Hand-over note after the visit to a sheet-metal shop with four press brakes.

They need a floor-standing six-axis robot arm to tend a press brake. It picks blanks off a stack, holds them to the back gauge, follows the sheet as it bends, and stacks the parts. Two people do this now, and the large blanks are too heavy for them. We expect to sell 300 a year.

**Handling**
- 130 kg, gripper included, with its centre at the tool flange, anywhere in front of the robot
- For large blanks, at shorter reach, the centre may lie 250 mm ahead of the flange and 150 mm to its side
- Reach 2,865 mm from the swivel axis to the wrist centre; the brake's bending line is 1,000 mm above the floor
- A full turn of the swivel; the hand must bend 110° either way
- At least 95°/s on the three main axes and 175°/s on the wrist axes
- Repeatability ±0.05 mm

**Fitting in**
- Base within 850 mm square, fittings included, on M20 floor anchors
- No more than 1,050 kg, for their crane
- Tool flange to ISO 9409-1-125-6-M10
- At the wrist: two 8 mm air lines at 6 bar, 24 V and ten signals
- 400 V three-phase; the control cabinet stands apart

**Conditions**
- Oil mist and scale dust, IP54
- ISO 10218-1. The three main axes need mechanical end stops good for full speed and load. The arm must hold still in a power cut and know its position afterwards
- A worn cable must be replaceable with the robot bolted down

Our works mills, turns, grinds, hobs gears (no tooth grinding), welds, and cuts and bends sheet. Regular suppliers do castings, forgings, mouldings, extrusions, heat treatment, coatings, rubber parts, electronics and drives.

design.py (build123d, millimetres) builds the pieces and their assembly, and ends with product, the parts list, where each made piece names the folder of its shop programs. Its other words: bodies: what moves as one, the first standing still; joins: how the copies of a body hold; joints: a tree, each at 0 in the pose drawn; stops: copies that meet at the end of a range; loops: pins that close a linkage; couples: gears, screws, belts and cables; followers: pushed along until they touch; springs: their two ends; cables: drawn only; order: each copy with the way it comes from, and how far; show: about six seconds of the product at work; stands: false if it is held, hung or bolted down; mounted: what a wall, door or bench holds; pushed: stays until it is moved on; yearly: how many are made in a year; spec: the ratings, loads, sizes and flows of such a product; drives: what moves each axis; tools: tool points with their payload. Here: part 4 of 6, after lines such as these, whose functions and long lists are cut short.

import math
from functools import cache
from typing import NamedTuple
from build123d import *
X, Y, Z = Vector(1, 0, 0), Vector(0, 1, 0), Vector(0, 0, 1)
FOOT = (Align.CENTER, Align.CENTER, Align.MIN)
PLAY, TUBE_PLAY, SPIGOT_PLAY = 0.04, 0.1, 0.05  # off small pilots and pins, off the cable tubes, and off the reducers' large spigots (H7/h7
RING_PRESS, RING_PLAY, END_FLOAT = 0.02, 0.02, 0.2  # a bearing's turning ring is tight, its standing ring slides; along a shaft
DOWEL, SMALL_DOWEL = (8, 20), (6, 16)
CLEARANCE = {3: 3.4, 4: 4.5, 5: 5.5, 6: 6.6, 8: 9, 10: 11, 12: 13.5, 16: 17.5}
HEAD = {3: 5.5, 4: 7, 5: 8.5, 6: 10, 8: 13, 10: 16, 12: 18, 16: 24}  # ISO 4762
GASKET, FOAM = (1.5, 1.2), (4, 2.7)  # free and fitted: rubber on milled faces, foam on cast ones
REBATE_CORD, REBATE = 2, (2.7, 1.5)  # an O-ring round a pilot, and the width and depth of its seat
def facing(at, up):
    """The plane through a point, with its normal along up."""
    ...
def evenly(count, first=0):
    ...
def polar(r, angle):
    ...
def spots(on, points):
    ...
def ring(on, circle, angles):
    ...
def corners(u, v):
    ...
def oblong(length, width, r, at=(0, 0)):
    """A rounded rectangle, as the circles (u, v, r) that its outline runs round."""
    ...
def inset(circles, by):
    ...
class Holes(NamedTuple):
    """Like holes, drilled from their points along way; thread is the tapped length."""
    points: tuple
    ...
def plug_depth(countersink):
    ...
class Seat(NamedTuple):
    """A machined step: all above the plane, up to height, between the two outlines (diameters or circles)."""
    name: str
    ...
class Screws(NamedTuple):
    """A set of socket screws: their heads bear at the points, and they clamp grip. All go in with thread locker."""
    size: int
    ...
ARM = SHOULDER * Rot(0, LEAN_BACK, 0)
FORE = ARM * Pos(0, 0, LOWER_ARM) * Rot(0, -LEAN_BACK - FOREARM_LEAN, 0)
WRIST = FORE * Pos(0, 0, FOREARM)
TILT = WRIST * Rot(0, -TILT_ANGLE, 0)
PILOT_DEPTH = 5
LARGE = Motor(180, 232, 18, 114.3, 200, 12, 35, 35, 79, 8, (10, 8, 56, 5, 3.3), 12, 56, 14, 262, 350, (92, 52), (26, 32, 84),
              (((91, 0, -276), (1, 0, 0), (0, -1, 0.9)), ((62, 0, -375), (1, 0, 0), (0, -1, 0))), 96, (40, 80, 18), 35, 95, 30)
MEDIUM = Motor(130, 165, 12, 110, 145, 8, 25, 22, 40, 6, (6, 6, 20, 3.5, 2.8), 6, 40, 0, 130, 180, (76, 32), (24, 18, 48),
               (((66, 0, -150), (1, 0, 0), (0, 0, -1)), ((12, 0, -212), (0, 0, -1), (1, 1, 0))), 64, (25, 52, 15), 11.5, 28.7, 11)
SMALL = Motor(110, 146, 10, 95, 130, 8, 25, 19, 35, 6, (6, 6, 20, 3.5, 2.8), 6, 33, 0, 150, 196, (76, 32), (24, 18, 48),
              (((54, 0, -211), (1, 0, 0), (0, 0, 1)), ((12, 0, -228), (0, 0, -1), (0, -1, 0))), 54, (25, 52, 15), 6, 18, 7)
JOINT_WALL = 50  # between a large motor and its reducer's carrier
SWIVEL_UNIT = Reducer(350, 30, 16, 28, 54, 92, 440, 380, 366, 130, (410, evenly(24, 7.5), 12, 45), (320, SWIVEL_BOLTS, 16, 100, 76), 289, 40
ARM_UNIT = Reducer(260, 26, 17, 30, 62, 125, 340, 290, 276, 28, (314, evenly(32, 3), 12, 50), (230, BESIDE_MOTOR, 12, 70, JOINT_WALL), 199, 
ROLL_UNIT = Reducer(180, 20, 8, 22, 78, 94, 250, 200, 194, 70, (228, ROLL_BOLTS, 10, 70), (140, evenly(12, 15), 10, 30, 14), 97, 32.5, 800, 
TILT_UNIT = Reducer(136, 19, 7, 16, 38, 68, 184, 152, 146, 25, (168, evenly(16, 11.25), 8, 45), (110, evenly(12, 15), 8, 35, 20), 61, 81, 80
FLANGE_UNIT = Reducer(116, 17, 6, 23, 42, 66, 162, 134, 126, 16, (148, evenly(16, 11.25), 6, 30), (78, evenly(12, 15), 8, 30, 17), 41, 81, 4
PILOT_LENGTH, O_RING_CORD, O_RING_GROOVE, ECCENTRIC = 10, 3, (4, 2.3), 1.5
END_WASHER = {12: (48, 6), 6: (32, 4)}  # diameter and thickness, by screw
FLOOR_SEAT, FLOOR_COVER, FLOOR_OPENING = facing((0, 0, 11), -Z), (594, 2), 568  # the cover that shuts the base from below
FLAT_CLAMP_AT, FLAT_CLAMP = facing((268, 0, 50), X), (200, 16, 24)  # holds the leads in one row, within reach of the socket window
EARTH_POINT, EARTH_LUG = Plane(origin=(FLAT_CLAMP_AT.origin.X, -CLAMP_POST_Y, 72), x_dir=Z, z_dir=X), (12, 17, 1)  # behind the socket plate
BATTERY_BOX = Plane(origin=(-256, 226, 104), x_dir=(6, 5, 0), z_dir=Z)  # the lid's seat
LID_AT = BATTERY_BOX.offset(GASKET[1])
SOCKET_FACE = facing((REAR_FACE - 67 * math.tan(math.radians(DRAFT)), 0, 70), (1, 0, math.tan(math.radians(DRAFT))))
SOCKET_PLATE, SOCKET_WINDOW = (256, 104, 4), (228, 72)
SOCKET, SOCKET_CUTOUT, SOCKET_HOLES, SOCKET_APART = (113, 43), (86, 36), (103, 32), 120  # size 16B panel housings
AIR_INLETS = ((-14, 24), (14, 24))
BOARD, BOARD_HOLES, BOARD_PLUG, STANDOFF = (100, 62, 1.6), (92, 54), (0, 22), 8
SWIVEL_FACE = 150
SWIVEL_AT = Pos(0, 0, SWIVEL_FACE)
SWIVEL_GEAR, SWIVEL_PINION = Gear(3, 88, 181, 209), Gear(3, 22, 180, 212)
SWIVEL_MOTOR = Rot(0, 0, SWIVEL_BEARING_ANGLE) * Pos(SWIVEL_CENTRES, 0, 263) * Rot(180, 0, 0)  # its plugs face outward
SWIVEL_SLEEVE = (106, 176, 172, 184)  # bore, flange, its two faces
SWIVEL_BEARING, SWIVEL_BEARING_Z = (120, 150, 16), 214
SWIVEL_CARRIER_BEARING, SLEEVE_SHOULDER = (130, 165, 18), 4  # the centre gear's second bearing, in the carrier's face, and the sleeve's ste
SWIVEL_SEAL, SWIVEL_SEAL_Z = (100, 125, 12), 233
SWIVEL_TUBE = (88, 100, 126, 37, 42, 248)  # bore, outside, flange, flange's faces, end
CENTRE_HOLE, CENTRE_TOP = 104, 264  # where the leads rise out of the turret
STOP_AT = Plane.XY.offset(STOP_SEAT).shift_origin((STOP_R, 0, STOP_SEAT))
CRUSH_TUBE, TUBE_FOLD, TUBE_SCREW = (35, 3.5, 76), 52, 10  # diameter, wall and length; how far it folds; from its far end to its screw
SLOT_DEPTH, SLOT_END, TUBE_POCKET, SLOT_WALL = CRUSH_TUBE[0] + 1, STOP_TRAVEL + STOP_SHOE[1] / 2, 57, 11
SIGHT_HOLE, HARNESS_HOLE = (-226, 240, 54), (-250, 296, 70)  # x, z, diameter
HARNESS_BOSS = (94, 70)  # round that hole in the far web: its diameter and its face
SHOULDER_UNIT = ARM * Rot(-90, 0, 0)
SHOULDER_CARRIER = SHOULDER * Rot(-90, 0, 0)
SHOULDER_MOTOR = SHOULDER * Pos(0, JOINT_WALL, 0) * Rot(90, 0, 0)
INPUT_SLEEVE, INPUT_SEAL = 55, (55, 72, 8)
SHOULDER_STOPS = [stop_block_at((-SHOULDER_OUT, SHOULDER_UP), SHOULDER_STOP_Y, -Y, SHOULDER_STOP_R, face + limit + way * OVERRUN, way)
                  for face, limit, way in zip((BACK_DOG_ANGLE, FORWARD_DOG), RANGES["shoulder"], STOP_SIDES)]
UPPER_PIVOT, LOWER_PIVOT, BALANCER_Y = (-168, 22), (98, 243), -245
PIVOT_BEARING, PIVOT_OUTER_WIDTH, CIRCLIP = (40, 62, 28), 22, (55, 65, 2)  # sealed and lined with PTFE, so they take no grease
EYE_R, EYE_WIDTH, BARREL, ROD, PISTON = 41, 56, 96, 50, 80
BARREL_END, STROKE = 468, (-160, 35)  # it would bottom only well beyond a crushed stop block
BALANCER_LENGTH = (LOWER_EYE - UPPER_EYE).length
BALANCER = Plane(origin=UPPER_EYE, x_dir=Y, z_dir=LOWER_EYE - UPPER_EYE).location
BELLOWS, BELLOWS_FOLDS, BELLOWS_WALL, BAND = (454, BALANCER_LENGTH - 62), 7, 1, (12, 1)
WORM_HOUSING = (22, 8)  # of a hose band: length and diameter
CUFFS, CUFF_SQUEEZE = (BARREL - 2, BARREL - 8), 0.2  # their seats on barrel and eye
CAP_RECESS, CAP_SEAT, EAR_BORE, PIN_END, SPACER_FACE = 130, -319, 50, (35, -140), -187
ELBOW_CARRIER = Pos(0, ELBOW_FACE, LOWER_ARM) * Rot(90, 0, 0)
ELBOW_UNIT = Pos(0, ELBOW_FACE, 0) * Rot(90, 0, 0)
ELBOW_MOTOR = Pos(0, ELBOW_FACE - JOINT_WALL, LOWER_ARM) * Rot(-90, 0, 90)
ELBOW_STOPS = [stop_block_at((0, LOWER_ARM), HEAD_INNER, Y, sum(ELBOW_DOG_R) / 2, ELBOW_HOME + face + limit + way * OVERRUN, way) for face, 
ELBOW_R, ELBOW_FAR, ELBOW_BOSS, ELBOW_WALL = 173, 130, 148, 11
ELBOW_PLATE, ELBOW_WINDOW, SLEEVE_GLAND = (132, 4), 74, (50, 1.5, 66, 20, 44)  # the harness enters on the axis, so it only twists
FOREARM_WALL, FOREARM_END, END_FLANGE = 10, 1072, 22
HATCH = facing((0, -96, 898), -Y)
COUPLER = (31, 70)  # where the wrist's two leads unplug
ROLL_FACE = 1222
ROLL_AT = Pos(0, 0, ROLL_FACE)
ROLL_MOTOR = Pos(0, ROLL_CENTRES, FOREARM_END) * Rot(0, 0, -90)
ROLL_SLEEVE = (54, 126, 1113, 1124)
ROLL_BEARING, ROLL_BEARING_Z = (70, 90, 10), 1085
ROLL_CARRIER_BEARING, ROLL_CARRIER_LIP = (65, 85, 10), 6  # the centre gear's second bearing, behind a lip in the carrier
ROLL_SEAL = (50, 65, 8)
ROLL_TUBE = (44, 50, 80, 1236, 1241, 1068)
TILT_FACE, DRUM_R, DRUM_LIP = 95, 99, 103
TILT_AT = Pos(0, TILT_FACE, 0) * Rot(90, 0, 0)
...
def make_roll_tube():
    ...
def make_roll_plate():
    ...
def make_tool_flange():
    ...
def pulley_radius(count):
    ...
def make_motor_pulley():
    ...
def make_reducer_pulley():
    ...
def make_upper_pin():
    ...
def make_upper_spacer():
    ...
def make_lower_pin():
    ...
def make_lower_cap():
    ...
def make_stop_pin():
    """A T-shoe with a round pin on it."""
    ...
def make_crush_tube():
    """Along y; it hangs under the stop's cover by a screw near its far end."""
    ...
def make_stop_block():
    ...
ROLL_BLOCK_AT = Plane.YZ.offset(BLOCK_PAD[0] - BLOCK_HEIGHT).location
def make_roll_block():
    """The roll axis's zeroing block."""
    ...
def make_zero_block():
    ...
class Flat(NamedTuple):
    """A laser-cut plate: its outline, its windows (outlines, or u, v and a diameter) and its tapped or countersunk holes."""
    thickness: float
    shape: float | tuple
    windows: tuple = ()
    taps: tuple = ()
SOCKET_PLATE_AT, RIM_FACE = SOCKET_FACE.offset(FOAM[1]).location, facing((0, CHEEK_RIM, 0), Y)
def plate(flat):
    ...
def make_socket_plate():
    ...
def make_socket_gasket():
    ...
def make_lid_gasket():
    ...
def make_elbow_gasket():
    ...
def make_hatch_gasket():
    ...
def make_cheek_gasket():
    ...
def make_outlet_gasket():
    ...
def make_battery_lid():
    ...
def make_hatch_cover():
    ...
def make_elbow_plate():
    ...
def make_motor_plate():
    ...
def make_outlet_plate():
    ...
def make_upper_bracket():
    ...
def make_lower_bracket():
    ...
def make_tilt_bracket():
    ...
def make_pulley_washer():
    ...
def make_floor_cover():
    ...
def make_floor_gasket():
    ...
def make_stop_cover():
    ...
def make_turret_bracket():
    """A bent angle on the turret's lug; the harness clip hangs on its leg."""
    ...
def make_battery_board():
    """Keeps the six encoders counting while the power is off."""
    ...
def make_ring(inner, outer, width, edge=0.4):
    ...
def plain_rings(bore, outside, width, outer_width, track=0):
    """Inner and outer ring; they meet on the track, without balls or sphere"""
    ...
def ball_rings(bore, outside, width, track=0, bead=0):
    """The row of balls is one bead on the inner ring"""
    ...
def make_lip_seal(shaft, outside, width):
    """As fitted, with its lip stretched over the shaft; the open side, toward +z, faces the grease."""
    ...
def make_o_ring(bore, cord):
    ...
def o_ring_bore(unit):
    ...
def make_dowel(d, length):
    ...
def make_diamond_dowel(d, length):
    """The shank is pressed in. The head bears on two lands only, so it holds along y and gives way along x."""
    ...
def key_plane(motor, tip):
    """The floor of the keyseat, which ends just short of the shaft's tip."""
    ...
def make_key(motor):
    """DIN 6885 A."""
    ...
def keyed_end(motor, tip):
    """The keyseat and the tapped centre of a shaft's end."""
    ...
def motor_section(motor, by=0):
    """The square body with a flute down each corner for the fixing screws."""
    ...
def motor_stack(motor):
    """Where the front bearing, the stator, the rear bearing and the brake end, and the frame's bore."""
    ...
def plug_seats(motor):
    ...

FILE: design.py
@cache
def make_motor_frame(motor):
    front, stator, rear, brake, bore = motor_stack(motor)
    (cap, cap_length), seat, free = motor.cap, motor.bearing[1] / 2, motor.bearing[0] / 2 + 3
    with BuildPart() as part:
        with BuildSketch():
            Rectangle(motor.square, motor.square)
            Circle(motor.across / 2, mode=Mode.INTERSECT)
        extrude(amount=-motor.flange)
        for low, high, by in ((-motor.flange, 1 - motor.seam, 0), (1 - motor.seam, -1 - motor.seam, 1.5), (-1 - motor.seam, -motor.length, 0)):
            prism(motor_section(motor, by), Plane.XY.offset(low), high - low)
        if motor.ribs:
            with BuildSketch(Plane.XY.offset(-motor.flange - 6)):
                with PolarLocations(motor.square / 2, 4):
                    with GridLocations(0, (2 * motor.flat - 14) / (motor.ribs - 1), 1, motor.ribs):
                        Rectangle(5, 3.5)
            extrude(amount=motor.flange + 14 - motor.length, mode=Mode.SUBTRACT)
            ties = Screws(5, 6, 0, tuple(Vector(motor.square / 2 - 10, way * (motor.flat - 4), 6 - motor.length).rotate(Axis.Z, a) for a in evenly(4) for way in (1, -1)), Z)
            machine(ties.counterbores(7))
            add(ties.copies())
        prism(outline(oblong(44, motor.plug[0] + 12, 4, (cap / 2 - 6, 0))), Plane.XY.offset(-motor.length), 2 - cap_length)
        prism(outline(motor.plug[0] + 4), plug_seats(motor)[0], -4)
        end = -motor.length - cap_length
        spin([(0, end), (cap / 2 - 3, end, 9), (cap / 2, -motor.length - 6), (cap / 2 + 10, -motor.length - 6), (cap / 2 + 10, -motor.length), (0, -motor.length)])
        add(Screws(4, 6, 0, ring(Plane.XY.offset(-motor.length - 6), cap + 11, evenly(4, 45)), Z).copies())
        pilot = (motor.pilot - PLAY) / 2
        spin([(0, 0), (pilot, 0), (pilot, PILOT_DEPTH - 1.5), (pilot - 0.5, PILOT_DEPTH - 1), (0, PILOT_DEPTH - 1)])
        spin([(0, 6), (free - 2.9, 6), (free - 2.9, -4), (seat, -4), (seat, front), (bore / 2, front), (bore / 2, -motor.seam), (seat, -motor.seam), (seat, rear), (bore / 2 - 8, rear),
              (bore / 2 - 8, brake), (cap / 2 - 10, brake), (cap / 2 - 10, end + 5), (0, end + 5)], mode=Mode.SUBTRACT)
        drill(motor.screws().through())
    return part.part


@cache
def make_motor_stator(motor):
    """Laminations with their end windings."""
    front, stator, _, _, bore = motor_stack(motor)
    r, R, a, b = motor.rotor / 2 + 1, bore / 2, stator + 12, front - 18
    return turned([(r, a), (r + 4, a), (r + 4, stator), (R - 5, stator), (R - 5, a), (R, a), (R, b), (R - 5, b), (R - 5, front - 5), (r + 4, front - 5), (r + 4, b), (r, b)])


@cache
def make_motor_rotor(motor):
    front, stator, rear, brake, _ = motor_stack(motor)
    journal, tip, tail = motor.bearing[0] / 2 - 0.02, motor.shaft_length, 10 - motor.length - motor.cap[1]
    with BuildPart() as part:
        spin([(0, tail), (6, tail), (6, brake), (journal, brake), (journal, -motor.seam + 0.05), (journal + 4, -motor.seam + 0.05), (journal + 4, stator + 12), (motor.rotor / 2, stator + 12), (motor.rotor / 2, front - 18),
              (journal + 4, front - 18), (journal + 4, front - 0.05), (journal, front - 0.05), (journal, motor.collar), (motor.shaft / 2 - 0.01, motor.collar), (motor.shaft / 2 - 0.01, tip - 1), (motor.shaft / 2 - 1, tip), (0, tip)])
        keyed_end(motor, tip)
    return part.part


@cache
def make_motor_brake(motor):
    """Spring-applied, released by 24 V."""
    _, _, rear, brake, bore = motor_stack(motor)
    r, R = motor.bearing[0] / 2 + 0.5, bore / 2 - 8
    return turned([(r, brake), (R, brake), (R, rear - 12), (R - 8, rear - 12), (R - 8, rear - 8), (R - 2, rear - 8), (R - 2, rear - 3), (r, rear - 3)])


@cache
def make_motor_encoder(motor):
    """Multi-turn absolute."""
    return turned(band(12.5, motor.cap[0] - 20, 8 - motor.length - motor.cap[1], -motor.length))


@cache
def make_angle_plug(d, height, length):
    """A keyed plug on its angled socket: it stands on z = 0 and its cable leaves along +x."""
    with BuildPart() as part:
        spin([(0, 0), (d / 2 + 2, 0), (d / 2 + 2, 3), (d / 2 - 1, 3), (d / 2 - 1, height + d / 2, 4), (0, height + d / 2)])
        spin([(0, 0), (d / 2 - 2, 0), (d / 2 - 2, 0.25 * length), (d / 2, 0.25 * length), (d / 2, 0.5 * length), (d / 2 - 1.5, 0.5 * length), (d / 2 - 1.5, 0.85 * length),
              (d / 2 - 5, length), (0, length)], facing((0, 0, height), X))
    return part.part


def reducer_levels(unit):
    """The tops of the two main bearings, the two discs and the planets, along z."""
    bearing, disc, planet, _ = unit.stack()
    first = -unit.plate
    return (first, first - bearing - 2 * disc - 1), (first - bearing - 0.25, first - bearing - disc - 0.75), planet + 1 - unit.length


def reducer_rings(unit):
    """Bore and outside of the main bearings."""
    return unit.face + 1 - 2 * round(unit.face / 16), unit.face + 1


@cache
def make_reducer_case(unit):
    (front, rear), _, _ = reducer_levels(unit)
    bore, width = reducer_rings(unit)[1] / 2, unit.stack()[0]
    pins, pilot, groove, middle = bore - unit.face / 50, (unit.pilot - unit.play()) / 2, o_ring_bore(unit) / 2, -unit.seat - PILOT_LENGTH / 2
    with BuildPart() as part:
        spin([(bore, -unit.nose), (pilot, -unit.nose), (pilot, -unit.front), (unit.flange / 2 - 1, -unit.front), (unit.flange / 2, -unit.front - 1), (unit.flange / 2, -unit.seat), (pilot, -unit.seat),
              (pilot, middle + 2), (groove, middle + 2), (groove, middle - 2), (pilot, middle - 2), (pilot, 1 - unit.seat - PILOT_LENGTH), (unit.body / 2, -unit.seat - PILOT_LENGTH), (unit.body / 2, -unit.length),
              (bore, -unit.length), (bore, rear), (pins, rear), (pins, front - width), (bore, front - width)])
        drill(unit.case_screws().through())
    return part.part


def reducer_posts(unit):
    """Diameter of a crankshaft and of a carrier post."""
    room = reducer_rings(unit)[0] / 2 - unit.stack()[3]
    return round(0.7 * room), round(1.2 * room)


@cache
def make_reducer_carrier(unit):
    (front, rear), _, planets = reducer_levels(unit)
    (width, _, _, crank), race, bore, face = unit.stack(), reducer_rings(unit)[0] / 2 - 0.02, unit.stem / 2 + 1.5, (unit.face - unit.play()) / 2
    pin, post = reducer_posts(unit)
    with BuildPart() as part:
        spin([(bore, 0), (face - 1, 0), (face, -1), (face, front + 0.05), (race, front + 0.05), (race, front - width), (bore, front - width)])
        spin([(bore, rear), (race, rear), (race, rear - width - 0.05), (race + 3, rear - width - 0.05), (race + 3, planets + 1), (bore, planets + 1)])
        with Locations((0, 0, rear)):
            with PolarLocations(crank, 3, 60):
                Cylinder(post / 2, front - width - rear, align=FOOT)
        with Locations((0, 0, -unit.length)):
            with PolarLocations(crank, 3):
                Cylinder(pin / 2, unit.length + front - 2, align=FOOT, mode=Mode.SUBTRACT)
        middle, (groove, deep) = unit.seal + O_RING_CORD, O_RING_GROOVE
        spin(band(middle - groove, middle + groove, -deep, 0), mode=Mode.SUBTRACT)
        if unit is ARM_UNIT:
            spin(band(0, INPUT_SLEEVE + 3, JOINT_WALL - LARGE.shaft_length - 9, 0), mode=Mode.SUBTRACT)
        if unit is SWIVEL_UNIT:
            _, outside, depth = SWIVEL_CARRIER_BEARING
            machine([Seat("seat", Plane.XY.offset(-depth), outside + RING_PLAY, depth, fit="bore"), Seat("relief", Plane.XY.offset(-depth - 1), outside - 12, 1)])
        if unit is ROLL_UNIT:
            spin(band(0, ROLL_CARRIER_BEARING[1] + RING_PLAY, front - width, -ROLL_CARRIER_LIP), mode=Mode.SUBTRACT)
            spin(band(0, ROLL_CARRIER_BEARING[1] - 7, front - width, 0), mode=Mode.SUBTRACT)
        if unit is TILT_UNIT:
            spin(band(0, FRONT_BEARING[1] + RING_PLAY, front - width, TILT_FACE - FRONT_BEARING_Y + END_FLOAT), mode=Mode.SUBTRACT)
        drill(carrier_taps(unit), *[unit.dowel_hole(way=-Z)] if unit.dowel else [])
    return part.part


def carrier_taps(unit):
    holes = unit.carrier_screws().tapped()
    return holes._replace(depth=holes.thread)


@cache
def make_reducer_disc(unit):
    """A cycloid disc, drawn to its pitch circle"""
    (_, thick, _, crank), (pin, post) = unit.stack(), reducer_posts(unit)
    with BuildPart() as part:
        with BuildSketch():
            with Locations((ECCENTRIC, 0)):
                Circle(reducer_rings(unit)[1] / 2 - unit.face / 50 - ECCENTRIC - 0.3)
            Circle(unit.stem / 2 + 2, mode=Mode.SUBTRACT)
            with PolarLocations(crank, 3):
                Circle(pin / 2, mode=Mode.SUBTRACT)
            with PolarLocations(crank, 3, 60):
                Circle(post / 2 + ECCENTRIC, mode=Mode.SUBTRACT)
        extrude(amount=-thick)
    return part.part


@cache
def make_reducer_crank(unit):
    """A crankshaft with its planet gear, drawn to its pitch circle"""
    top, planet, pin = reducer_levels(unit)[2], unit.stack()[3] - unit.stem / 2 - 0.3, reducer_posts(unit)[0] / 2
    return turned([(0, 1 - unit.length), (planet, 1 - unit.length), (planet, top), (pin, top), (pin, -unit.plate - 2), (0, -unit.plate - 2)])


def input_gear(motor, sleeve, stem, end):
    """A reducer's input gear, along the motor's shaft; a draw screw holds it."""
    step = motor.shaft_length + 5
    with BuildPart() as part:
        spin([(motor.shaft / 2, motor.collar), (sleeve / 2, motor.collar), (sleeve / 2, step - 2), (sleeve / 2 - 1, step), (stem / 2, step), (stem / 2, end), (CLEARANCE[motor.end_tap] / 2, end),
              (CLEARANCE[motor.end_tap] / 2, motor.shaft_length + 1), (motor.shaft / 2, motor.shaft_length + 1)])
        cut_keyway(motor, motor.collar, motor.shaft_length)
    return part.part


ARM_INPUT_END, FLANGE_INPUT_END = JOINT_WALL + ARM_UNIT.length - 1, 72


def input_sleeve(sleeve, screws, *steps):
    """A hollow reducer's input sleeve: its flange, and its steps (diameter, from, to)."""
    bore, flange, low, high = sleeve
    with BuildPart() as part:
        add(Pos(0, 0, low) * make_ring(bore, flange - PLAY, high - low))
        for d, start, end in steps:
            spin(band(bore, d, start, end))
        drill(sleeve_taps(screws, high - low))
    return part.part


SWIVEL_JOURNAL, ROLL_JOURNAL = SWIVEL_FACE - SWIVEL_CARRIER_BEARING[2], ROLL_FACE - ROLL_CARRIER_LIP - ROLL_CARRIER_BEARING[2]  # where the carriers' bearings start


def make_swivel_input():
    return input_sleeve(SWIVEL_SLEEVE, SWIVEL_GEAR_SCREWS, (SWIVEL_UNIT.stem + 2 * SLEEVE_SHOULDER, SWIVEL_FACE, SWIVEL_SLEEVE[3]), (SWIVEL_CARRIER_BEARING[0] + RING_PRESS, SWIVEL_JOURNAL, SWIVEL_FACE),
                        (SWIVEL_UNIT.stem - PLAY, SWIVEL_FACE - SWIVEL_UNIT.length + 1, SWIVEL_JOURNAL))


def make_roll_input():
    return input_sleeve(ROLL_SLEEVE, ROLL_GEAR_SCREWS, (ROLL_UNIT.stem, ROLL_SLEEVE[2], ROLL_JOURNAL), (ROLL_CARRIER_BEARING[0] + RING_PRESS, ROLL_JOURNAL, ROLL_FACE - ROLL_CARRIER_LIP))


def sleeve_taps(screws, thickness):
    return screws.tapped()._replace(thread=thickness, depth=thickness + 1)


def make_tilt_input():
    """The tilt reducer's input shaft, along y; its shoulders hold it between its two bearings."""
    tip, stem, end, nose = PULLEY_Y[1] - 1, (TILT_UNIT.stem + RING_PRESS / 2) / 2, MEDIUM.shaft / 2 - 0.01, (FRONT_BEARING[0] + RING_PRESS / 2) / 2
    (collar, width), shoulder = TILT_COLLAR, FRONT_BEARING_Y + FRONT_BEARING[2]
    with BuildPart() as part:
        spin([(0, FRONT_BEARING_Y), (nose, FRONT_BEARING_Y), (nose, shoulder), (nose + 2.5, shoulder), (stem, shoulder + 3), (stem, TILT_BEARING_Y - width), (collar / 2, TILT_BEARING_Y - width),
              (collar / 2, TILT_BEARING_Y), (stem, TILT_BEARING_Y), (stem, TILT_SHOULDER), (end, TILT_SHOULDER), (end, tip - 1), (end - 1, tip), (0, tip)])
        keyed_end(MEDIUM, tip)
    return part.part


def make_belt():
    """Drawn without its teeth"""
    wheels = ((0, 0, pulley_radius(PULLEY_TEETH[1])), (0, -BELT_CENTRES, pulley_radius(PULLEY_TEETH[0])))
    with BuildPart() as part:
        prism(outline(inset(wheels, -BELT_BACK)), side(BELT_Y + BELT_WIDTH), BELT_WIDTH)
        prism(outline(wheels), side(BELT_Y + BELT_WIDTH), BELT_WIDTH, mode=Mode.SUBTRACT)
    return part.part


def eye(at):
    """A rod end; its bearing is pressed in, between a shoulder and a circlip."""
    on, seat, half = facing((0, 0, at), X), (PIVOT_BEARING[1] - 1.5 * RING_PRESS) / 2, PIVOT_OUTER_WIDTH / 2
    spin([(0, -EYE_WIDTH / 2), (EYE_R, -EYE_WIDTH / 2, 4), (EYE_R, EYE_WIDTH / 2, 4), (0, EYE_WIDTH / 2)], on)
    spin([(0, -EYE_WIDTH), (seat, -EYE_WIDTH), (seat, half), (seat - 4, half), (seat - 4, EYE_WIDTH), (0, EYE_WIDTH)], on, Mode.SUBTRACT)
    spin(band(0, CIRCLIP[1], -half - CIRCLIP[2] - 0.15, -half), on, Mode.SUBTRACT)


def make_circlip():
    """DIN 472, as it sits in its groove."""
    bore, outside, thickness = CIRCLIP
    with BuildPart() as part:
        spin(band(bore, outside, -thickness, 0))
        Box(outside, 12, 2 * thickness, align=(Align.MIN, Align.CENTER, Align.CENTER), mode=Mode.SUBTRACT)
    return part.part


PISTON_AT, PISTON_LENGTH = BARREL_END - 30 - STROKE[1], 30


def make_balancer_barrel():
    with BuildPart() as part:
        spin([(0, 30), (24, 30), (26, 62), (BARREL / 2, 84, 6), (BARREL / 2, BELLOWS[0]), (CUFFS[0] / 2, BELLOWS[0]), (CUFFS[0] / 2, BARREL_END), (0, BARREL_END)])
        eye(0)
        front, back = PISTON_AT + STROKE[1], PISTON_AT - PISTON_LENGTH + STROKE[0]
        spin([(0, 100), (PISTON / 2, 100), (PISTON / 2, back - 12), (6, back - 12), (6, back), (PISTON / 2, back), (PISTON / 2, front), (ROD / 2, front), (ROD / 2, BARREL_END), (0, BARREL_END)], mode=Mode.SUBTRACT)
    return part.part


ROD_END, ROD_STUD = BELLOWS[1] - 14, (30, 2, 28)  # the rod is screwed into its eye: thread, pitch and length


def make_balancer_rod():
    """With its piston."""
    r, R, stud, tip = ROD / 2 - 0.03, PISTON / 2 - 0.03, ROD_STUD[0] / 2, ROD_END + ROD_STUD[2]
    return turned([(0, PISTON_AT - PISTON_LENGTH), (R, PISTON_AT - PISTON_LENGTH), (R, PISTON_AT), (r, PISTON_AT), (r, ROD_END), (stud, ROD_END), (stud, tip), (0, tip)])


def make_balancer_eye():
    with BuildPart() as part:
        spin([(0, ROD_END), (CUFFS[1] / 2, ROD_END), (CUFFS[1] / 2, BELLOWS[1]), (BARREL / 2 - 1, BELLOWS[1]), (BARREL / 2 - 1, BELLOWS[1] + 8), (27, BELLOWS[1] + 14), (26, BALANCER_LENGTH - 30), (0, BALANCER_LENGTH - 30)])
        eye(BALANCER_LENGTH)
        spin(band(0, ROD_STUD[0], ROD_END, ROD_END + ROD_STUD[2] + 2), mode=Mode.SUBTRACT)
    return part.part


def make_bellows():
    (start, end), wall, a, b = BELLOWS, BELLOWS_WALL, CUFFS[0] / 2, CUFFS[1] / 2
    first, step = BARREL_END + 2, (ROD_END - BARREL_END - 4) / BELLOWS_FOLDS
    folds = [p for k in range(BELLOWS_FOLDS) for p in ((a - 8, first + (k + 0.4) * step), (a - 8, first + (k + 0.5) * step), (a, first + (k + 0.85) * step), (a, first + (k + 1) * step))]
    inner = [(a, start), (a, first), *folds[:-1], (b, ROD_END), (b, end)]
    return turned(inner + [(r + wall, z) for r, z in reversed(inner)])


def worm_housing(on):
    """A hose band's screw, along the plane's normal."""
    length, d = WORM_HOUSING
    spin([(0, -length / 2), (d / 2, -length / 2), (d / 2, length / 2 - 6), (d / 4, length / 2 - 6), (d / 4, length / 2 - 4), (d / 2 - 0.5, length / 2 - 4), (d / 2 - 0.5, length / 2), (0, length / 2)], on)


def make_hose_band(bore):
    with BuildPart() as part:
        spin(band(bore, bore + 2 * BAND[1], 0, BAND[0]))
        worm_housing(facing((0, -bore / 2 - WORM_HOUSING[1] / 2 - BAND[1] / 2, BAND[0] / 2), X))
    return part.part


def gripping(sleeve):
    """The inner radius of a saddle or clip."""
    return (sleeve - SLEEVE_SQUEEZE) / 2


def make_saddle(sleeve):
    """A two-screw saddle clamp with its hose bands; the sleeve runs along y."""
    (apart, width, size), r, t = SADDLE[sleeve], gripping(sleeve), SADDLE_SHEET
    arch = lambda by: polygon([(-r - by, 0), (r + by, 0), (r + by, 2 * r + by, r + by - 0.1), (-r - by, 2 * r + by, r + by - 0.1)])
    count = width // (SADDLE_BAND + 3)
    with BuildPart() as part:
        Box(apart + HEAD[size] + 4, width, t, align=FOOT)
        prism(arch(t), side(width / 2), width)
        for y in ((k - (count - 1) / 2) * width / count for k in range(count)):
            prism(arch(t + BAND[1]), side(y + SADDLE_BAND / 2), SADDLE_BAND)
            worm_housing(facing((0, y, 2 * r + t + WORM_HOUSING[1] / 2), X))
        prism(arch(0), side(width / 2), width, mode=Mode.SUBTRACT)
        drill(saddle_screws(Location(), sleeve).through())
    return part.part


def clip_height(sleeve):
    return gripping(sleeve) + SADDLE_SHEET + 0.1


def make_clip(sleeve, screw):
    """A P-clip; what it holds runs along y."""
    (apart, width, size), r, t = SADDLE[sleeve], gripping(sleeve), SADDLE_SHEET
    with BuildPart() as part:
        Box(apart / 2 + HEAD[size], width, t, align=(Align.MAX, Align.CENTER, Align.MIN))
        spin(band(2 * r, 2 * (r + t), -width / 2, width / 2), about_y(0, clip_height(sleeve)))
        drill(screw.through())
    return part.part


def make_flat_clamp():
    """A split block with a groove for each lead."""
    with BuildPart() as part:
        Box(*FLAT_CLAMP, align=FOOT)
        for name, u in ROW.items():
            with Locations((u, 0)):
                Cylinder(LEADS[name][0] / 2, FLAT_CLAMP[2], align=FOOT, mode=Mode.SUBTRACT)
        drill(FLAT_CLAMP_SCREWS.moved(FLAT_CLAMP_AT.location.inverse()).through())
    return part.part


def lead_holes(names, on=Plane.XY):
    """A hole for each lead, at its place in the fanned-out bundle."""
    with BuildSketch(on) as holes:
        for d, (u, v) in (LEADS[name] for name in names):
            with Locations((GRIP_SPREAD * u, -GRIP_SPREAD * v)):
                Circle(d / 2)
    extrude(holes.sketch, 2 * GRIP_LENGTH, both=True, mode=Mode.SUBTRACT)


def plug_profile(bore):
    """The rim of a rubber plug for that bore; its lip lies on z = 0."""
    r = bore * (1 + GRIP_SQUEEZE) / 2
    return [(bore / 2 - 1, -GRIP_LENGTH), (r, 5 - GRIP_LENGTH), (r, 0), (bore / 2 + 4, 0), (bore / 2 + 4, 3)]


def make_grip(bore, names, boot=0):
    """A split rubber seal with a hole for each lead, and perhaps a cuff for a boot."""
    with BuildPart() as part:
        spin([(0, -GRIP_LENGTH), *plug_profile(bore), (0, 3)])
        lead_holes(names)
        if boot:
            spin(band(boot, bore - 3, -GRIP_LENGTH - BOOT_CUFF, -GRIP_LENGTH))
    return part.part


def make_boot_cuff():
    """Holds the boot's lower end in the turret's centre hole."""
    r = BOOT / 2
    return turned([(r + 8, -GRIP_LENGTH), *plug_profile(CENTRE_HOLE), (r + 3, 3), (r + 3, BOOT_CUFF - 6), (r, BOOT_CUFF - 6), (r, -6)])


def make_edge_bush(bore):
    """Keeps the leads off a tube's edge; its lip lies on z = 0."""
    r = (bore + 2 * RING_PRESS) / 2
    return turned([(r - BUSH_WALL, -BUSH_LENGTH, 0.8), (r, -BUSH_LENGTH, 0.8), (r, 0), (r + BUSH_LIP, 0), (r + BUSH_LIP, 3), (r - BUSH_WALL, 3, 2.5)])


def make_coupler():
    """A keyed plug and socket, along y, with the coupling nut near one end."""
    r, half = COUPLER[0] / 2, COUPLER[1] / 2
    with BuildPart() as part:
        spin([(0, -half), (r - 3, -half), (r, 8 - half), (r, 12), (r - 1, 12), (r - 1, 14), (r, 14), (r, half - 8), (r - 3, half), (0, half)], about_y())
    return part.part


def make_socket():
    """A size 16B panel housing with its insert."""
    with BuildPart() as part:
        prism(outline(oblong(*SOCKET, 4)), Plane.XY, 4)
        prism(outline(oblong(SOCKET[0] - 20, SOCKET[1], 4)), Plane.XY, 28)
        prism(outline(oblong(SOCKET_CUTOUT[0] - 2, SOCKET_CUTOUT[1] - 2, 3)), Plane.XY, -10)
        prism(outline(oblong(SOCKET_CUTOUT[0] - 2, SOCKET_CUTOUT[1] - 2, 3)), Plane.XY.offset(28), -14, mode=Mode.SUBTRACT)
        drill(Holes(spots(Plane.XY.offset(4), corners(SOCKET_HOLES[0] / 2, SOCKET_HOLES[1] / 2)), -Z, CLEARANCE[4], 5))
    return part.part


GROMMET_HOLES = Plane(Pos(0, 0, -OUTLET_PLATE[2] / 2) * Rot(-GROMMET_LEAN, 0, 0))


def make_grommet():
    """Split, with a hole for each of its two leads; the outlet plate's outer face is z = 0."""
    r, t = OUTLET_HOLES["grommet"][2] / 2, OUTLET_PLATE[2]
    with BuildPart() as part:
        spin([(0, -t - 3), (r + 1.5, -t - 3), (r + 1.5, -t), (r, -t), (r, 0), (r + 3, 0), (r + 3, 3), (0, 3)])
        lead_holes(OUTLET_LEADS, GROMMET_HOLES)
    return part.part


LOCK_NUT = 4
FITTING_BACK = OUTLET_PLATE[2] + LOCK_NUT + 2


def make_fitting(thread, pitch, collar, height, bore):
    """A bulkhead part: its collar stands on z = 0 and its thread passes the plate."""
    r, R = thread / 2, collar / 2
    return turned([(bore / 2, -FITTING_BACK), (r, -FITTING_BACK), (r, 0), (R, 0), (R, 4), (R - 2, 4), (R - 2, height), (bore / 2, height)])


def make_air_fitting():
    """A bulkhead union with a push-in collet at each end; its hexagon stands on z = 0."""
    thread, _, flats, height, bore, collet = AIR_FITTING
    r, back = thread / 2, -FITTING_BACK - collet
    with BuildPart() as part:
        spin([(0, back), (r - 1.5, back), (r - 1.5, -FITTING_BACK), (r, -FITTING_BACK), (r, 0), (r, 14), (r - 1.5, 16), (r - 1.5, height - 4), (r - 2.5, height - 4), (r - 2.5, height - 1.5),
              (r - 1.5, height - 1.5), (r - 1.5, height), (0, height)])
        with BuildSketch():
            RegularPolygon(flats / 2, 6, major_radius=False)
        extrude(amount=5)
        spin(band(0, bore, back, height), mode=Mode.SUBTRACT)
    return part.part


def make_lock_nut(thread):
    with BuildPart() as part:
        with BuildSketch():
            RegularPolygon(thread / 2 + max(2, thread // 10), 6, major_radius=False)
            Circle(thread / 2, mode=Mode.SUBTRACT)
        extrude(amount=-LOCK_NUT)
    return part.part


def make_earth_lug():
    width, length, thickness = EARTH_LUG
    return plate(Flat(thickness, ((0, 0, width / 2), (0, -length, width / 4)), ((0, 0, CLEARANCE[EARTH_SCREW.size]),)))


def make_standoff():
    with BuildPart() as part:
        with BuildSketch():
            RegularPolygon(2.75, 6, major_radius=False)
            Circle(1.5, mode=Mode.SUBTRACT)
        extrude(amount=STANDOFF)
    return part.part


# ---------------------------------------------------------------- Where the bought units sit

WORLD = Location()
LINKS = {"base": WORLD, "turret": WORLD, "lower arm": ARM, "forearm": FORE, "wrist": WRIST, "tilt body": TILT, "tool": TILT}
MOTORS = {LARGE: {"swivel": SWIVEL_MOTOR, "shoulder": SHOULDER_MOTOR, "elbow": ARM * ELBOW_MOTOR},
          MEDIUM: {"roll": FORE * ROLL_MOTOR, "tilt": WRIST * TILT_MOTOR}, SMALL: {"flange": TILT * FLANGE_MOTOR}}
MOTOR_AT = MOTORS[LARGE] | MOTORS[MEDIUM] | MOTORS[SMALL]
ROTOR_AT = MOTOR_AT | {"swivel": SWIVEL_MOTOR * Rot(0, 0, 180 / SWIVEL_PINION.teeth), "tilt": MOTOR_AT["tilt"] * Rot(0, 0, -90)}
CASES = {SWIVEL_UNIT: [SWIVEL_AT], ARM_UNIT: [SHOULDER_UNIT, FORE * ELBOW_UNIT], ROLL_UNIT: [FORE * ROLL_AT], TILT_UNIT: [WRIST * TILT_AT], FLANGE_UNIT: [TILT * FLANGE_AT]}
CARRIERS = CASES | {ARM_UNIT: [SHOULDER_CARRIER, ARM * ELBOW_CARRIER], TILT_UNIT: [TILT * TILT_AT]}
TILT_AXLE, TILT_PULLEY_AT = WRIST * about_y().location, WRIST * about_y(0, -BELT_CENTRES).location
PIVOTS = [BALANCER * facing((0, 0, z), X).location for z in (0, BALANCER_LENGTH)]
SHAFT_SEAL_Z = PILOT_DEPTH + 3
BANDS = [(seat + 2 * BELLOWS_WALL * (1 - CUFF_SQUEEZE), z) for seat, z in zip(CUFFS, (BELLOWS[0] + 4, BELLOWS[1] - BAND[0]))]  # bore and place
PORTS = {  # by piece: its frame, its body and its ports
    "Base": (WORLD, "base", [BASE_PORT]), "Turret": (WORLD, "turret", [TURRET_PORT]), "Lower arm": (ARM, "lower arm", [ARM_PORT]), "Elbow housing": (FORE, "forearm", ELBOW_PORTS),
    "Roll housing": (FORE, "forearm", [ROLL_VENT]), "Roll plate": (FORE, "wrist", [ROLL_PORT]), "Wrist housing": (WRIST, "wrist", [NECK_PORT, *TILT_PORTS, CHEEK_PORTS]),
    "Tilt body": (TILT, "tilt body", [FLANGE_VENT]), "Tool flange": (TILT, "tool", [TOOL_PORT]),
}
PLUGS = [(piece, body, link * facing(p + holes.way * plug_depth(holes.countersink), -holes.way).location) for piece, (link, body, ports) in PORTS.items() for holes in ports for p in holes.points]
PILOT_SEALS = {  # the bore, the body, and the pilot's root with z along the pilot
    "Swivel motor O-ring": (int(LARGE.pilot), "turret", MOTOR_AT["swivel"]), "Roll motor O-ring": (MEDIUM.pilot, "forearm", MOTOR_AT["roll"]),
    "Shoulder motor O-ring": (int(LARGE.pilot), "turret", MOTOR_AT["shoulder"]), "Elbow motor O-ring": (int(LARGE.pilot), "lower arm", MOTOR_AT["elbow"]),
    "Flange motor O-ring": (SMALL.pilot, "tilt body", MOTOR_AT["flange"]), "Swivel tube O-ring": (SWIVEL_TUBE[1], "base", Pos(0, 0, SWIVEL_TUBE[4])),
    "Roll tube O-ring": (ROLL_TUBE[1], "wrist", FORE * facing((0, 0, ROLL_TUBE[3]), -Z).location),
}
SADDLE_LINKS = {"lower": ARM, "upper": ARM, "outlet": WRIST, "tilt": TILT}
GLAND_AT = FORE * ELBOW_PLATE_AT * Pos(0, 0, ELBOW_PLATE[1])

OUTLET_AT = {name: WRIST * OUTLET_PLATE_AT * Pos(u, v, OUTLET_PLATE[2]) for name, (u, v, _) in OUTLET_HOLES.items()}
INLET_AT = [SOCKET_PLATE_AT * Pos(u, v, SOCKET_PLATE[2]) for u, v in AIR_INLETS]
AIR_AT = [OUTLET_AT["air 1"], OUTLET_AT["air 2"], *INLET_AT]
GRIPS = {  # each with its z along the leads
    "Swivel grip": facing((HARNESS_HOLE[0], HARNESS_BOSS[1], HARNESS_HOLE[1]), Y).location * Rot(0, 0, -40), "Roll grip": FORE * Pos(0, 0, ROLL_TUBE[4]),
    "Gland insert": FORE * facing((0, ELBOW_BOSS + FOAM[1] + ELBOW_PLATE[1] - FITTING_BACK, 0), -Y).location,
}
BUSHES = {"Swivel bush": facing((0, 0, SWIVEL_TUBE[3]), -Z).location, "Roll bush": FORE * facing((0, 0, ROLL_TUBE[5]), -Z).location}
COUPLER_AT = FORE * INNER_CLIP_AT * Pos(0, 0, clip_height(INNER_BUNDLE))
STOP_BLOCKS = [*[on.location for on in SHOULDER_STOPS], *[ARM * on.location for on in ELBOW_STOPS]]
CRUSH_TUBES = [STOP_AT.location * Rot(0, 0, angle) * Pos(0, SLOT_END + CRUSH_TUBE[2] / 2, -CRUSH_TUBE[0] / 2) for angle in (180, 0)]
DOWELS = {  # the piece that each is pressed into, and its mouth there; x lies on the line to the spigot's centre or to the round dowel
    "Dowel": [("Roll housing-1", FORE * facing(END_DOWELS[0], -Z).location)],
    "Diamond dowel": [("Roll housing-1", FORE * facing(END_DOWELS[1], -Z).location),
                      *[(host, FORE * Plane(origin=p, x_dir=(p.X, p.Y, 0), z_dir=Z).location) for host, (p,) in (("Elbow housing-1", ROOT_DOWEL), ("Roll plate-1", WRIST_DOWEL))],
                      *[(f"Arm reducer carrier-{k}", at * ARM_UNIT.dowel_at()) for k, at in enumerate(CARRIERS[ARM_UNIT], 1)]],
    "Small dowel": [(f"{name} reducer carrier-1", CARRIERS[unit][0] * unit.dowel_at()) for name, unit in (("Roll", ROLL_UNIT), ("Tilt", TILT_UNIT), ("Flange", FLANGE_UNIT))],
}


def end_screw(motor, length, grip, head):
    return Screws(motor.end_tap, length, grip, (Vector(0, 0, head),), -Z)


def with_motors(motor, part, height=0):
    return [at * Pos(0, 0, height) * part for at in MOTORS[motor].values()]


def rotors(motor, part, on=Plane.XY):
    return [ROTOR_AT[joint] * on.location * part for joint in MOTORS[motor]]


def motor_bearings(motor):
    front, _, rear, _, _ = motor_stack(motor)
    return [at * Pos(0, 0, z) * make_ring(*motor.bearing) for at in MOTORS[motor].values() for z in (front, rear)]


def motor_plugs(motor):
    return [at * seat.location * make_angle_plug(*motor.plug) for at in MOTORS[motor].values() for seat in plug_seats(motor)]


def main_bearings(unit):
    width = unit.stack()[0]
    return [at * Pos(0, 0, top - width) * make_ring(*reducer_rings(unit), width) for at in CASES[unit] for top in reducer_levels(unit)[0]]


def discs(unit):
    return [at * Pos(0, 0, top) * Rot(0, 0, 120 * k) * make_reducer_disc(unit) for at in CARRIERS[unit] for k, top in enumerate(reducer_levels(unit)[1])]


def cranks(unit):
    return [at * Pos(*polar(unit.stack()[3], a)) * make_reducer_crank(unit) for at in CARRIERS[unit] for a in evenly(3)]


def o_rings(unit):
    return [at * Pos(0, 0, -unit.seat - PILOT_LENGTH / 2) * make_o_ring(o_ring_bore(unit), O_RING_CORD) for at in CASES[unit]]


def face_o_rings(unit):
    return [at * Pos(0, 0, -O_RING_GROOVE[1] / 2) * make_o_ring(unit.seal, O_RING_CORD) for at in CARRIERS[unit]]


def pilot_o_ring(name):
    bore, _, root = PILOT_SEALS[name]
    return root * Pos(0, 0, REBATE[1] / 2) * make_o_ring(bore, REBATE_CORD)


def dowels(name, make, size):
    return [at * Pos(0, 0, -size[1] / 2) * make(*size) for _, at in DOWELS[name]]


def squeezed(pad, sizes=GASKET):
    """Where a gasket lies: it is drawn into its pad and its cover alike."""
    return pad.offset((sizes[1] - sizes[0]) / 2).location


YELLOW, BLACK, BRIGHT = "#e6a010 paint", "blackened steel", "zinc steel"
SCREWED = {  # the set, its frame, its body and its finish
    "Swivel case screw": (SWIVEL_CASE, WORLD, "base", BLACK),
    "Swivel tube screw": (SWIVEL_TUBE_SCREWS, WORLD, "base", BLACK),
    "Socket plate screw": (SOCKET_PLATE_SCREWS, WORLD, "base", BRIGHT),
    "Socket screw": (SOCKET_SCREWS, WORLD, "base", BRIGHT),
    "Earth screw": (EARTH_SCREW, WORLD, "base", BRIGHT),
    "Floor screw": (FLOOR_SCREWS, WORLD, "base", BRIGHT),
    "Flat clamp screw": (FLAT_CLAMP_SCREWS, WORLD, "base", BRIGHT),
    "Stop cover screw": (STOP_COVER_SCREWS, WORLD, "base", BLACK),
    "Crush tube screw": (CRUSH_TUBE_SCREWS, WORLD, "base", BLACK),
    "Lid screw": (LID_SCREWS, WORLD, "base", BLACK),
    "Standoff screw": (STANDOFF_SCREWS, WORLD, "base", BLACK),
    "Board screw": (BOARD_SCREWS, WORLD, "base", BRIGHT),
    "Swivel gear screw": (SWIVEL_GEAR_SCREWS, WORLD, "swivel gear", BLACK),
    "Swivel carrier screw": (SWIVEL_CARRIER, WORLD, "turret", BLACK),
    "Swivel pinion screw": (end_screw(LARGE, 35, 10, PINIONS["swivel"][0].high + END_WASHER[12][1]), ROTOR_AT["swivel"], "swivel rotor", BLACK),
    "Swivel motor screw": (SWIVEL_MOTOR_SCREWS, WORLD, "turret", BLACK),
    "Zero block screw": (ZERO_SCREWS, WORLD, "turret", BLACK),
    "Lug screw": (LUG_SCREWS, WORLD, "turret", BLACK),
    "Clip screw": (CLIP_SCREW, LUG_BRACKET * CLIP_AT, "turret", BRIGHT),
    "Shoulder stop screw": (SHOULDER_STOP_SCREWS, WORLD, "turret", BLACK),
    "Lower pin screw": (LOWER_PIN_SCREWS, WORLD, "turret", BLACK),
    "Lower cap screw": (LOWER_CAP_SCREW, WORLD, "turret", BLACK),
    "Shoulder case screw": (SHOULDER_CASE, ARM, "lower arm", BLACK),
    "Shoulder carrier screw": (SHOULDER_CARRIER_SCREWS, WORLD, "turret", YELLOW),
    "Shoulder draw screw": (end_screw(LARGE, 120, 95, ARM_INPUT_END), ROTOR_AT["shoulder"], "shoulder rotor", BLACK),
    "Shoulder motor screw": (SHOULDER_MOTOR_SCREWS, WORLD, "turret", BLACK),
    "Upper pin screw": (UPPER_PIN_SCREWS, ARM, "lower arm", BLACK),
    "Upper bracket screw": (UPPER_BRACKET_SCREWS, ARM, "lower arm", BLACK),
    "Lower bracket screw": (LOWER_BRACKET_SCREWS, ARM, "lower arm", BLACK),
    "Elbow stop screw": (ELBOW_STOP_SCREWS, ARM, "lower arm", BLACK),
    "Elbow case screw": (ELBOW_CASE, FORE, "forearm", YELLOW),
    "Elbow carrier screw": (ELBOW_CARRIER_SCREWS, ARM, "lower arm", YELLOW),
    "Elbow draw screw": (end_screw(LARGE, 120, 95, ARM_INPUT_END), ROTOR_AT["elbow"], "elbow rotor", BLACK),
    "Elbow motor screw": (ELBOW_MOTOR_SCREWS, ARM, "lower arm", BLACK),
    "Elbow plate screw": (ELBOW_PLATE_SCREWS, FORE, "forearm", BLACK),
    "Root screw": (ROOT_SCREWS, FORE, "forearm", YELLOW),
    "Hatch screw": (HATCH_SCREWS, FORE, "forearm", BLACK),
    "Guide screw": (GUIDE_SCREW, FORE, "forearm", BRIGHT),
    "Inner clip screw": (INNER_CLIP_SCREW, FORE * INNER_CLIP_AT, "forearm", BRIGHT),
    "End screw": (END_SCREWS, FORE, "forearm", YELLOW),
    "Roll pinion screw": (end_screw(MEDIUM, 20, 8, PINIONS["roll"][0].high + END_WASHER[6][1]), ROTOR_AT["roll"], "roll rotor", BLACK),
    "Roll motor screw": (ROLL_MOTOR_SCREWS, FORE, "forearm", BLACK),
    "Roll gear screw": (ROLL_GEAR_SCREWS, FORE, "roll gear", BLACK),
    "Roll case screw": (ROLL_CASE, FORE, "forearm", YELLOW),
    "Roll block screw": (BLOCK_SCREWS, FORE, "forearm", BLACK),
    "Roll carrier screw": (ROLL_CARRIER, FORE, "wrist", BLACK),
    "Roll tube screw": (ROLL_TUBE_SCREWS, FORE, "wrist", BLACK),
    "Wrist screw": (WRIST_SCREWS, FORE, "wrist", YELLOW),
    "Tilt case screw": (TILT_CASE, WRIST, "wrist", YELLOW),
    "Tilt motor screw": (TILT_MOTOR_SCREWS, WRIST, "wrist", BLACK),
    "Motor plate screw": (TILT_PLATE_SCREWS, WRIST, "wrist", BLACK),
    "Motor pulley screw": (end_screw(MEDIUM, 16, 6, PULLEY_Y[1] + 3), TILT_PULLEY_AT, "tilt rotor", BLACK),
    "Reducer pulley screw": (end_screw(MEDIUM, 16, 4, PULLEY_Y[1] + 3), TILT_AXLE, "tilt shaft", BLACK),
    "Cover screw": (COVER_SCREWS, WRIST, "wrist", BLACK),
    "Outlet screw": (OUTLET_SCREWS, WRIST, "wrist", BLACK),
    "Tilt carrier screw": (TILT_CARRIER, TILT, "tilt body", BLACK),
    "Flange draw screw": (end_screw(SMALL, 50, FLANGE_INPUT_END - SMALL.shaft_length, FLANGE_INPUT_END), ROTOR_AT["flange"], "flange rotor", BLACK),
    "Flange motor screw": (FLANGE_MOTOR_SCREWS, TILT, "tilt body", BLACK),
    "Flange case screw": (FLANGE_CASE, TILT, "tilt body", YELLOW),
    "Tilt bracket screw": (TILT_BRACKET_SCREWS, TILT, "tilt body", BLACK),
    "Tool flange screw": (FLANGE_CARRIER, TILT, "tool", BLACK),
    **{f"{name.capitalize()} saddle screw": (SADDLE_SCREWS[name], SADDLE_LINKS[name], body, BRIGHT)
       for name, body in zip(SADDLES, ("lower arm", "lower arm", "wrist", "tilt body"))},
}


def screws(name):
    return SCREWED[name][0].copies(SCREWED[name][1])


if __name__ == "__main__":
    arm_input, washer, standoff, socket = input_gear(LARGE, INPUT_SLEEVE, ARM_UNIT.stem, ARM_INPUT_END), make_pulley_washer(), make_standoff(), make_socket()
    saddle, small_saddle, air_fitting, air_nut = make_saddle(SLEEVE), make_saddle(WRIST_SLEEVE), make_air_fitting(), make_lock_nut(AIR_FITTING[0])
    stop_block, crush_tube, circlip, clip = make_stop_block(), make_crush_tube(), make_circlip(), make_clip(SLEEVE, CLIP_SCREW)
    swivel_rings, roll_rings, front_rings = (ball_rings(*sizes) for sizes in (SWIVEL_BEARING, ROLL_BEARING, FRONT_BEARING))
    swivel_carrier_rings, roll_carrier_rings = ball_rings(*SWIVEL_CARRIER_BEARING), ball_rings(*ROLL_CARRIER_BEARING)
    tilt_rings, pivot_rings = ball_rings(*TILT_BEARING, *TILT_TRACK), plain_rings(*PIVOT_BEARING, PIVOT_OUTER_WIDTH)
    assembly = Compound(children=[
        WORLD * make_base(),  # Base-1
        WORLD * make_turret(),  # Turret-1
        ARM * make_lower_arm(),  # Lower arm-1
        FORE * make_elbow_housing(),  # Elbow housing-1
        FORE * make_forearm(),  # Forearm-1
        FORE * make_roll_housing(),  # Roll housing-1
        FORE * make_roll_plate(),  # Roll plate-1
        WRIST * make_wrist_housing(),  # Wrist housing-1
        WRIST * make_cheek_cover(),  # Cheek cover-1
        TILT * make_tilt_body(),  # Tilt body-1
        TILT * make_tool_flange(),  # Tool flange-1

        *with_motors(LARGE, make_motor_frame(LARGE)),  # Large motor frame
        *with_motors(LARGE, make_motor_stator(LARGE)),  # Large stator
        *rotors(LARGE, make_motor_rotor(LARGE)),  # Large rotor
        *motor_bearings(LARGE),  # Large motor bearing
        *with_motors(LARGE, make_motor_brake(LARGE)),  # Large brake
        *with_motors(LARGE, make_motor_encoder(LARGE)),  # Large encoder
        *motor_plugs(LARGE),  # Large plug
        *rotors(LARGE, make_key(LARGE), key_plane(LARGE, LARGE.shaft_length)),  # Large key
        *with_motors(MEDIUM, make_motor_frame(MEDIUM)),  # Medium motor frame
        *with_motors(MEDIUM, make_motor_stator(MEDIUM)),  # Medium stator
        *rotors(MEDIUM, make_motor_rotor(MEDIUM)),  # Medium rotor
        *motor_bearings(MEDIUM),  # Medium motor bearing
        *with_motors(MEDIUM, make_motor_brake(MEDIUM)),  # Medium brake
        *with_motors(MEDIUM, make_motor_encoder(MEDIUM)),  # Medium encoder
        *motor_plugs(MEDIUM),  # Medium plug
        *[*rotors(MEDIUM, make_key(MEDIUM), key_plane(MEDIUM, MEDIUM.shaft_length)), TILT_AXLE * key_plane(MEDIUM, PULLEY_Y[1] - 1).location * make_key(MEDIUM)],  # Medium key
        *with_motors(SMALL, make_motor_frame(SMALL)),  # Small motor frame
        *with_motors(SMALL, make_motor_stator(SMALL)),  # Small stator
        *rotors(SMALL, make_motor_rotor(SMALL)),  # Small rotor
        *motor_bearings(SMALL),  # Small motor bearing
        *with_motors(SMALL, make_motor_brake(SMALL)),  # Small brake
        *with_motors(SMALL, make_motor_encoder(SMALL)),  # Small encoder
        *motor_plugs(SMALL),  # Small plug
        *rotors(SMALL, make_key(SMALL), key_plane(SMALL, SMALL.shaft_length)),  # Small key

        *[at * make_reducer_case(SWIVEL_UNIT) for at in CASES[SWIVEL_UNIT]],  # Swivel reducer case
        *[at * make_reducer_carrier(SWIVEL_UNIT) for at in CARRIERS[SWIVEL_UNIT]],  # Swivel reducer carrier
        *main_bearings(SWIVEL_UNIT),  # Swivel main bearing
        *discs(SWIVEL_UNIT),  # Swivel cycloid disc
        *cranks(SWIVEL_UNIT),  # Swivel crankshaft
        *o_rings(SWIVEL_UNIT),  # Swivel O-ring
        *face_o_rings(SWIVEL_UNIT),  # Swivel face O-ring
        *[at * make_reducer_case(ARM_UNIT) for at in CASES[ARM_UNIT]],  # Arm reducer case
        *[at * make_reducer_carrier(ARM_UNIT) for at in CARRIERS[ARM_UNIT]],  # Arm reducer carrier
        *main_bearings(ARM_UNIT),  # Arm main bearing
        *discs(ARM_UNIT),  # Arm cycloid disc
        *cranks(ARM_UNIT),  # Arm crankshaft
        *o_rings(ARM_UNIT),  # Arm O-ring
        *face_o_rings(ARM_UNIT),  # Arm face O-ring
        *[at * make_reducer_case(ROLL_UNIT) for at in CASES[ROLL_UNIT]],  # Roll reducer case
        *[at * make_reducer_carrier(ROLL_UNIT) for at in CARRIERS[ROLL_UNIT]],  # Roll reducer carrier
        *main_bearings(ROLL_UNIT),  # Roll main bearing
        *discs(ROLL_UNIT),  # Roll cycloid disc
        *cranks(ROLL_UNIT),  # Roll crankshaft
        *o_rings(ROLL_UNIT),  # Roll O-ring
        *face_o_rings(ROLL_UNIT),  # Roll face O-ring
        *[at * make_reducer_case(TILT_UNIT) for at in CASES[TILT_UNIT]],  # Tilt reducer case
        *[at * make_reducer_carrier(TILT_UNIT) for at in CARRIERS[TILT_UNIT]],  # Tilt reducer carrier
        *main_bearings(TILT_UNIT),  # Tilt main bearing
        *discs(TILT_UNIT),  # Tilt cycloid disc
        *cranks(TILT_UNIT),  # Tilt crankshaft
        *o_rings(TILT_UNIT),  # Tilt O-ring
        *face_o_rings(TILT_UNIT),  # Tilt face O-ring
        *[at * make_reducer_case(FLANGE_UNIT) for at in CASES[FLANGE_UNIT]],  # Flange reducer case
        *[at * make_reducer_carrier(FLANGE_UNIT) for at in CARRIERS[FLANGE_UNIT]],  # Flange reducer carrier
        *main_bearings(FLANGE_UNIT),  # Flange main bearing
        *discs(FLANGE_UNIT),  # Flange cycloid disc
        *cranks(FLANGE_UNIT),  # Flange crankshaft
        *o_rings(FLANGE_UNIT),  # Flange O-ring
        *face_o_rings(FLANGE_UNIT),  # Flange face O-ring
        WORLD * make_swivel_input(),  # Swivel input-1
        *[ROTOR_AT[joint] * arm_input for joint in ("shoulder", "elbow")],  # Arm input
        FORE * make_roll_input(),  # Roll input-1
        TILT_AXLE * make_tilt_input(),  # Tilt input-1
        ROTOR_AT["flange"] * input_gear(SMALL, 32, FLANGE_UNIT.stem, FLANGE_INPUT_END),  # Flange input-1

        WORLD * make_swivel_gear(),  # Swivel gear-1
        ROTOR_AT["swivel"] * make_swivel_pinion(),  # Swivel pinion-1
        ROTOR_AT["swivel"] * Pos(0, 0, PINIONS["swivel"][0].high) * make_swivel_washer(),  # Swivel washer-1
        WORLD * make_swivel_tube(),  # Swivel tube-1
        Pos(0, 0, SWIVEL_BEARING_Z) * swivel_rings[0],  # Swivel bearing inner-1
        Pos(0, 0, SWIVEL_BEARING_Z) * swivel_rings[1],  # Swivel bearing outer-1
        Pos(0, 0, SWIVEL_JOURNAL) * swivel_carrier_rings[0],  # Swivel carrier bearing inner-1
        Pos(0, 0, SWIVEL_JOURNAL) * swivel_carrier_rings[1],  # Swivel carrier bearing outer-1
        facing((0, 0, SWIVEL_SEAL_Z + SWIVEL_SEAL[2]), -Z).location * make_lip_seal(*SWIVEL_SEAL),  # Swivel seal-1
        *[MOTOR_AT[joint] * Pos(0, 0, SHAFT_SEAL_Z) * make_lip_seal(*INPUT_SEAL) for joint in ("shoulder", "elbow")],  # Input seal
        FORE * make_roll_gear(),  # Roll gear-1
        ROTOR_AT["roll"] * make_roll_pinion(),  # Roll pinion-1
        ROTOR_AT["roll"] * Pos(0, 0, PINIONS["roll"][0].high) * make_roll_washer(),  # Roll washer-1
        FORE * make_roll_tube(),  # Roll tube-1
        FORE * Pos(0, 0, ROLL_BEARING_Z) * roll_rings[0],  # Roll bearing inner-1
        FORE * Pos(0, 0, ROLL_BEARING_Z) * roll_rings[1],  # Roll bearing outer-1
        FORE * Pos(0, 0, ROLL_JOURNAL) * roll_carrier_rings[0],  # Roll carrier bearing inner-1
        FORE * Pos(0, 0, ROLL_JOURNAL) * roll_carrier_rings[1],  # Roll carrier bearing outer-1
        FORE * Pos(0, 0, FOREARM_END + 1) * make_lip_seal(*ROLL_SEAL),  # Roll seal-1
        *dowels("Dowel", make_dowel, DOWEL),  # Dowel
        *dowels("Diamond dowel", make_diamond_dowel, DOWEL),  # Diamond dowel
        *dowels("Small dowel", make_diamond_dowel, SMALL_DOWEL),  # Small dowel
        WRIST * TILT_PLATE_AT.location * make_motor_plate(),  # Motor plate-1
        TILT_PULLEY_AT * make_motor_pulley(),  # Motor pulley-1
        TILT_AXLE * make_reducer_pulley(),  # Reducer pulley-1
        *[at * Pos(0, 0, PULLEY_Y[1]) * washer for at in (TILT_PULLEY_AT, TILT_AXLE)],  # Pulley washer
        WRIST * make_belt(),  # Belt-1
        TILT_AXLE * Pos(0, 0, TILT_BEARING_Y) * tilt_rings[0],  # Tilt bearing inner-1
        TILT_AXLE * Pos(0, 0, TILT_BEARING_Y) * tilt_rings[1],  # Tilt bearing outer-1
        TILT_AXLE * Pos(0, 0, FRONT_BEARING_Y) * front_rings[0],  # Front bearing inner-1
        TILT_AXLE * Pos(0, 0, FRONT_BEARING_Y) * front_rings[1],  # Front bearing outer-1
        TILT_AXLE * facing((0, 0, SEAL_FACE), -Z).location * make_lip_seal(*TILT_SEAL),  # Tilt seal-1
        pilot_o_ring("Swivel motor O-ring"),  # Swivel motor O-ring-1
        pilot_o_ring("Shoulder motor O-ring"),  # Shoulder motor O-ring-1
        pilot_o_ring("Elbow motor O-ring"),  # Elbow motor O-ring-1
        pilot_o_ring("Roll motor O-ring"),  # Roll motor O-ring-1

        pilot_o_ring("Flange motor O-ring"),  # Flange motor O-ring-1
        pilot_o_ring("Swivel tube O-ring"),  # Swivel tube O-ring-1
        pilot_o_ring("Roll tube O-ring"),  # Roll tube O-ring-1

        BALANCER * make_balancer_barrel(),  # Balancer barrel-1
        BALANCER * make_balancer_rod(),  # Balancer rod-1
        BALANCER * make_balancer_eye(),  # Balancer eye-1
        BALANCER * make_bellows(),  # Bellows-1
        BALANCER * Pos(0, 0, BANDS[0][1]) * make_hose_band(BANDS[0][0]),  # Barrel band-1
        BALANCER * Pos(0, 0, BANDS[1][1]) * make_hose_band(BANDS[1][0]),  # Eye band-1
        *[at * Pos(0, 0, -PIVOT_BEARING[2] / 2) * pivot_rings[0] for at in PIVOTS],  # Pivot bearing inner
        *[at * Pos(0, 0, -PIVOT_OUTER_WIDTH / 2) * pivot_rings[1] for at in PIVOTS],  # Pivot bearing outer
        *[at * Pos(0, 0, -PIVOT_OUTER_WIDTH / 2) * circlip for at in PIVOTS],  # Circlip
        ARM * UPPER_PIN_AT.location * make_upper_pin(),  # Upper pin-1
        ARM * facing((UPPER_PIVOT[0], SPACER_FACE, UPPER_PIVOT[1]), -Y).location * make_upper_spacer(),  # Upper spacer-1
        LOWER_PIN_AT.location * make_lower_pin(),  # Lower pin-1
        LOWER_CAP_AT.location * make_lower_cap(),  # Lower cap-1

        STOP_AT.location * make_stop_pin(),  # Stop pin-1
        STOP_AT.location * make_stop_cover(),  # Stop cover-1
        *[at * stop_block for at in STOP_BLOCKS],  # Stop block
        *[at * crush_tube for at in CRUSH_TUBES],  # Crush tube

        squeezed(SOCKET_FACE, FOAM) * make_socket_gasket(),  # Socket gasket-1
        squeezed(BATTERY_BOX) * make_lid_gasket(),  # Lid gasket-1
        squeezed(FLOOR_SEAT) * make_floor_gasket(),  # Floor gasket-1
        FLOOR_SEAT.offset(GASKET[1]).location * make_floor_cover(),  # Floor cover-1
        FORE * squeezed(ELBOW_PAD, FOAM) * make_elbow_gasket(),  # Elbow gasket-1
        FORE * squeezed(HATCH, FOAM) * make_hatch_gasket(),  # Hatch gasket-1
        WRIST * squeezed(RIM_FACE) * make_cheek_gasket(),  # Cheek gasket-1
        WRIST * squeezed(OUTLET) * make_outlet_gasket(),  # Outlet gasket-1
        EARTH_POINT.location * make_earth_lug(),  # Earth lug-1
        SOCKET_PLATE_AT * make_socket_plate(),  # Socket plate-1
        SOCKET_AT[0] * socket,  # Power socket-1
        SOCKET_AT[1] * socket,  # Signal socket-1
        LID_AT.location * make_battery_lid(),  # Battery lid-1
        *[BOARD_AT * Pos(u, v, -STANDOFF) * standoff for u, v in corners(BOARD_HOLES[0] / 2, BOARD_HOLES[1] / 2)],  # Standoff
        BOARD_AT * make_battery_board(),  # Battery board-1
        ZERO_FACE.location * make_zero_block(),  # Zero block-1
        FORE * ROLL_BLOCK_AT * make_roll_block(),  # Roll block-1
        FORE * HATCH_COVER_AT * make_hatch_cover(),  # Hatch cover-1
        LUG_BRACKET * make_turret_bracket(),  # Turret bracket-1
        ARM * BRACKET_SEAT.location * make_lower_bracket(),  # Lower bracket-1
        ARM * BRACKET_SEAT.location * make_upper_bracket(),  # Upper bracket-1
        FORE * ELBOW_PLATE_AT * make_elbow_plate(),  # Elbow plate-1
        WRIST * OUTLET_PLATE_AT * make_outlet_plate(),  # Outlet plate-1
        TILT * TILT_PAD.location * make_tilt_bracket(),  # Tilt bracket-1
        *[SADDLE_LINKS[name] * SADDLES[name] * saddle for name in ("lower", "upper")],  # Saddle
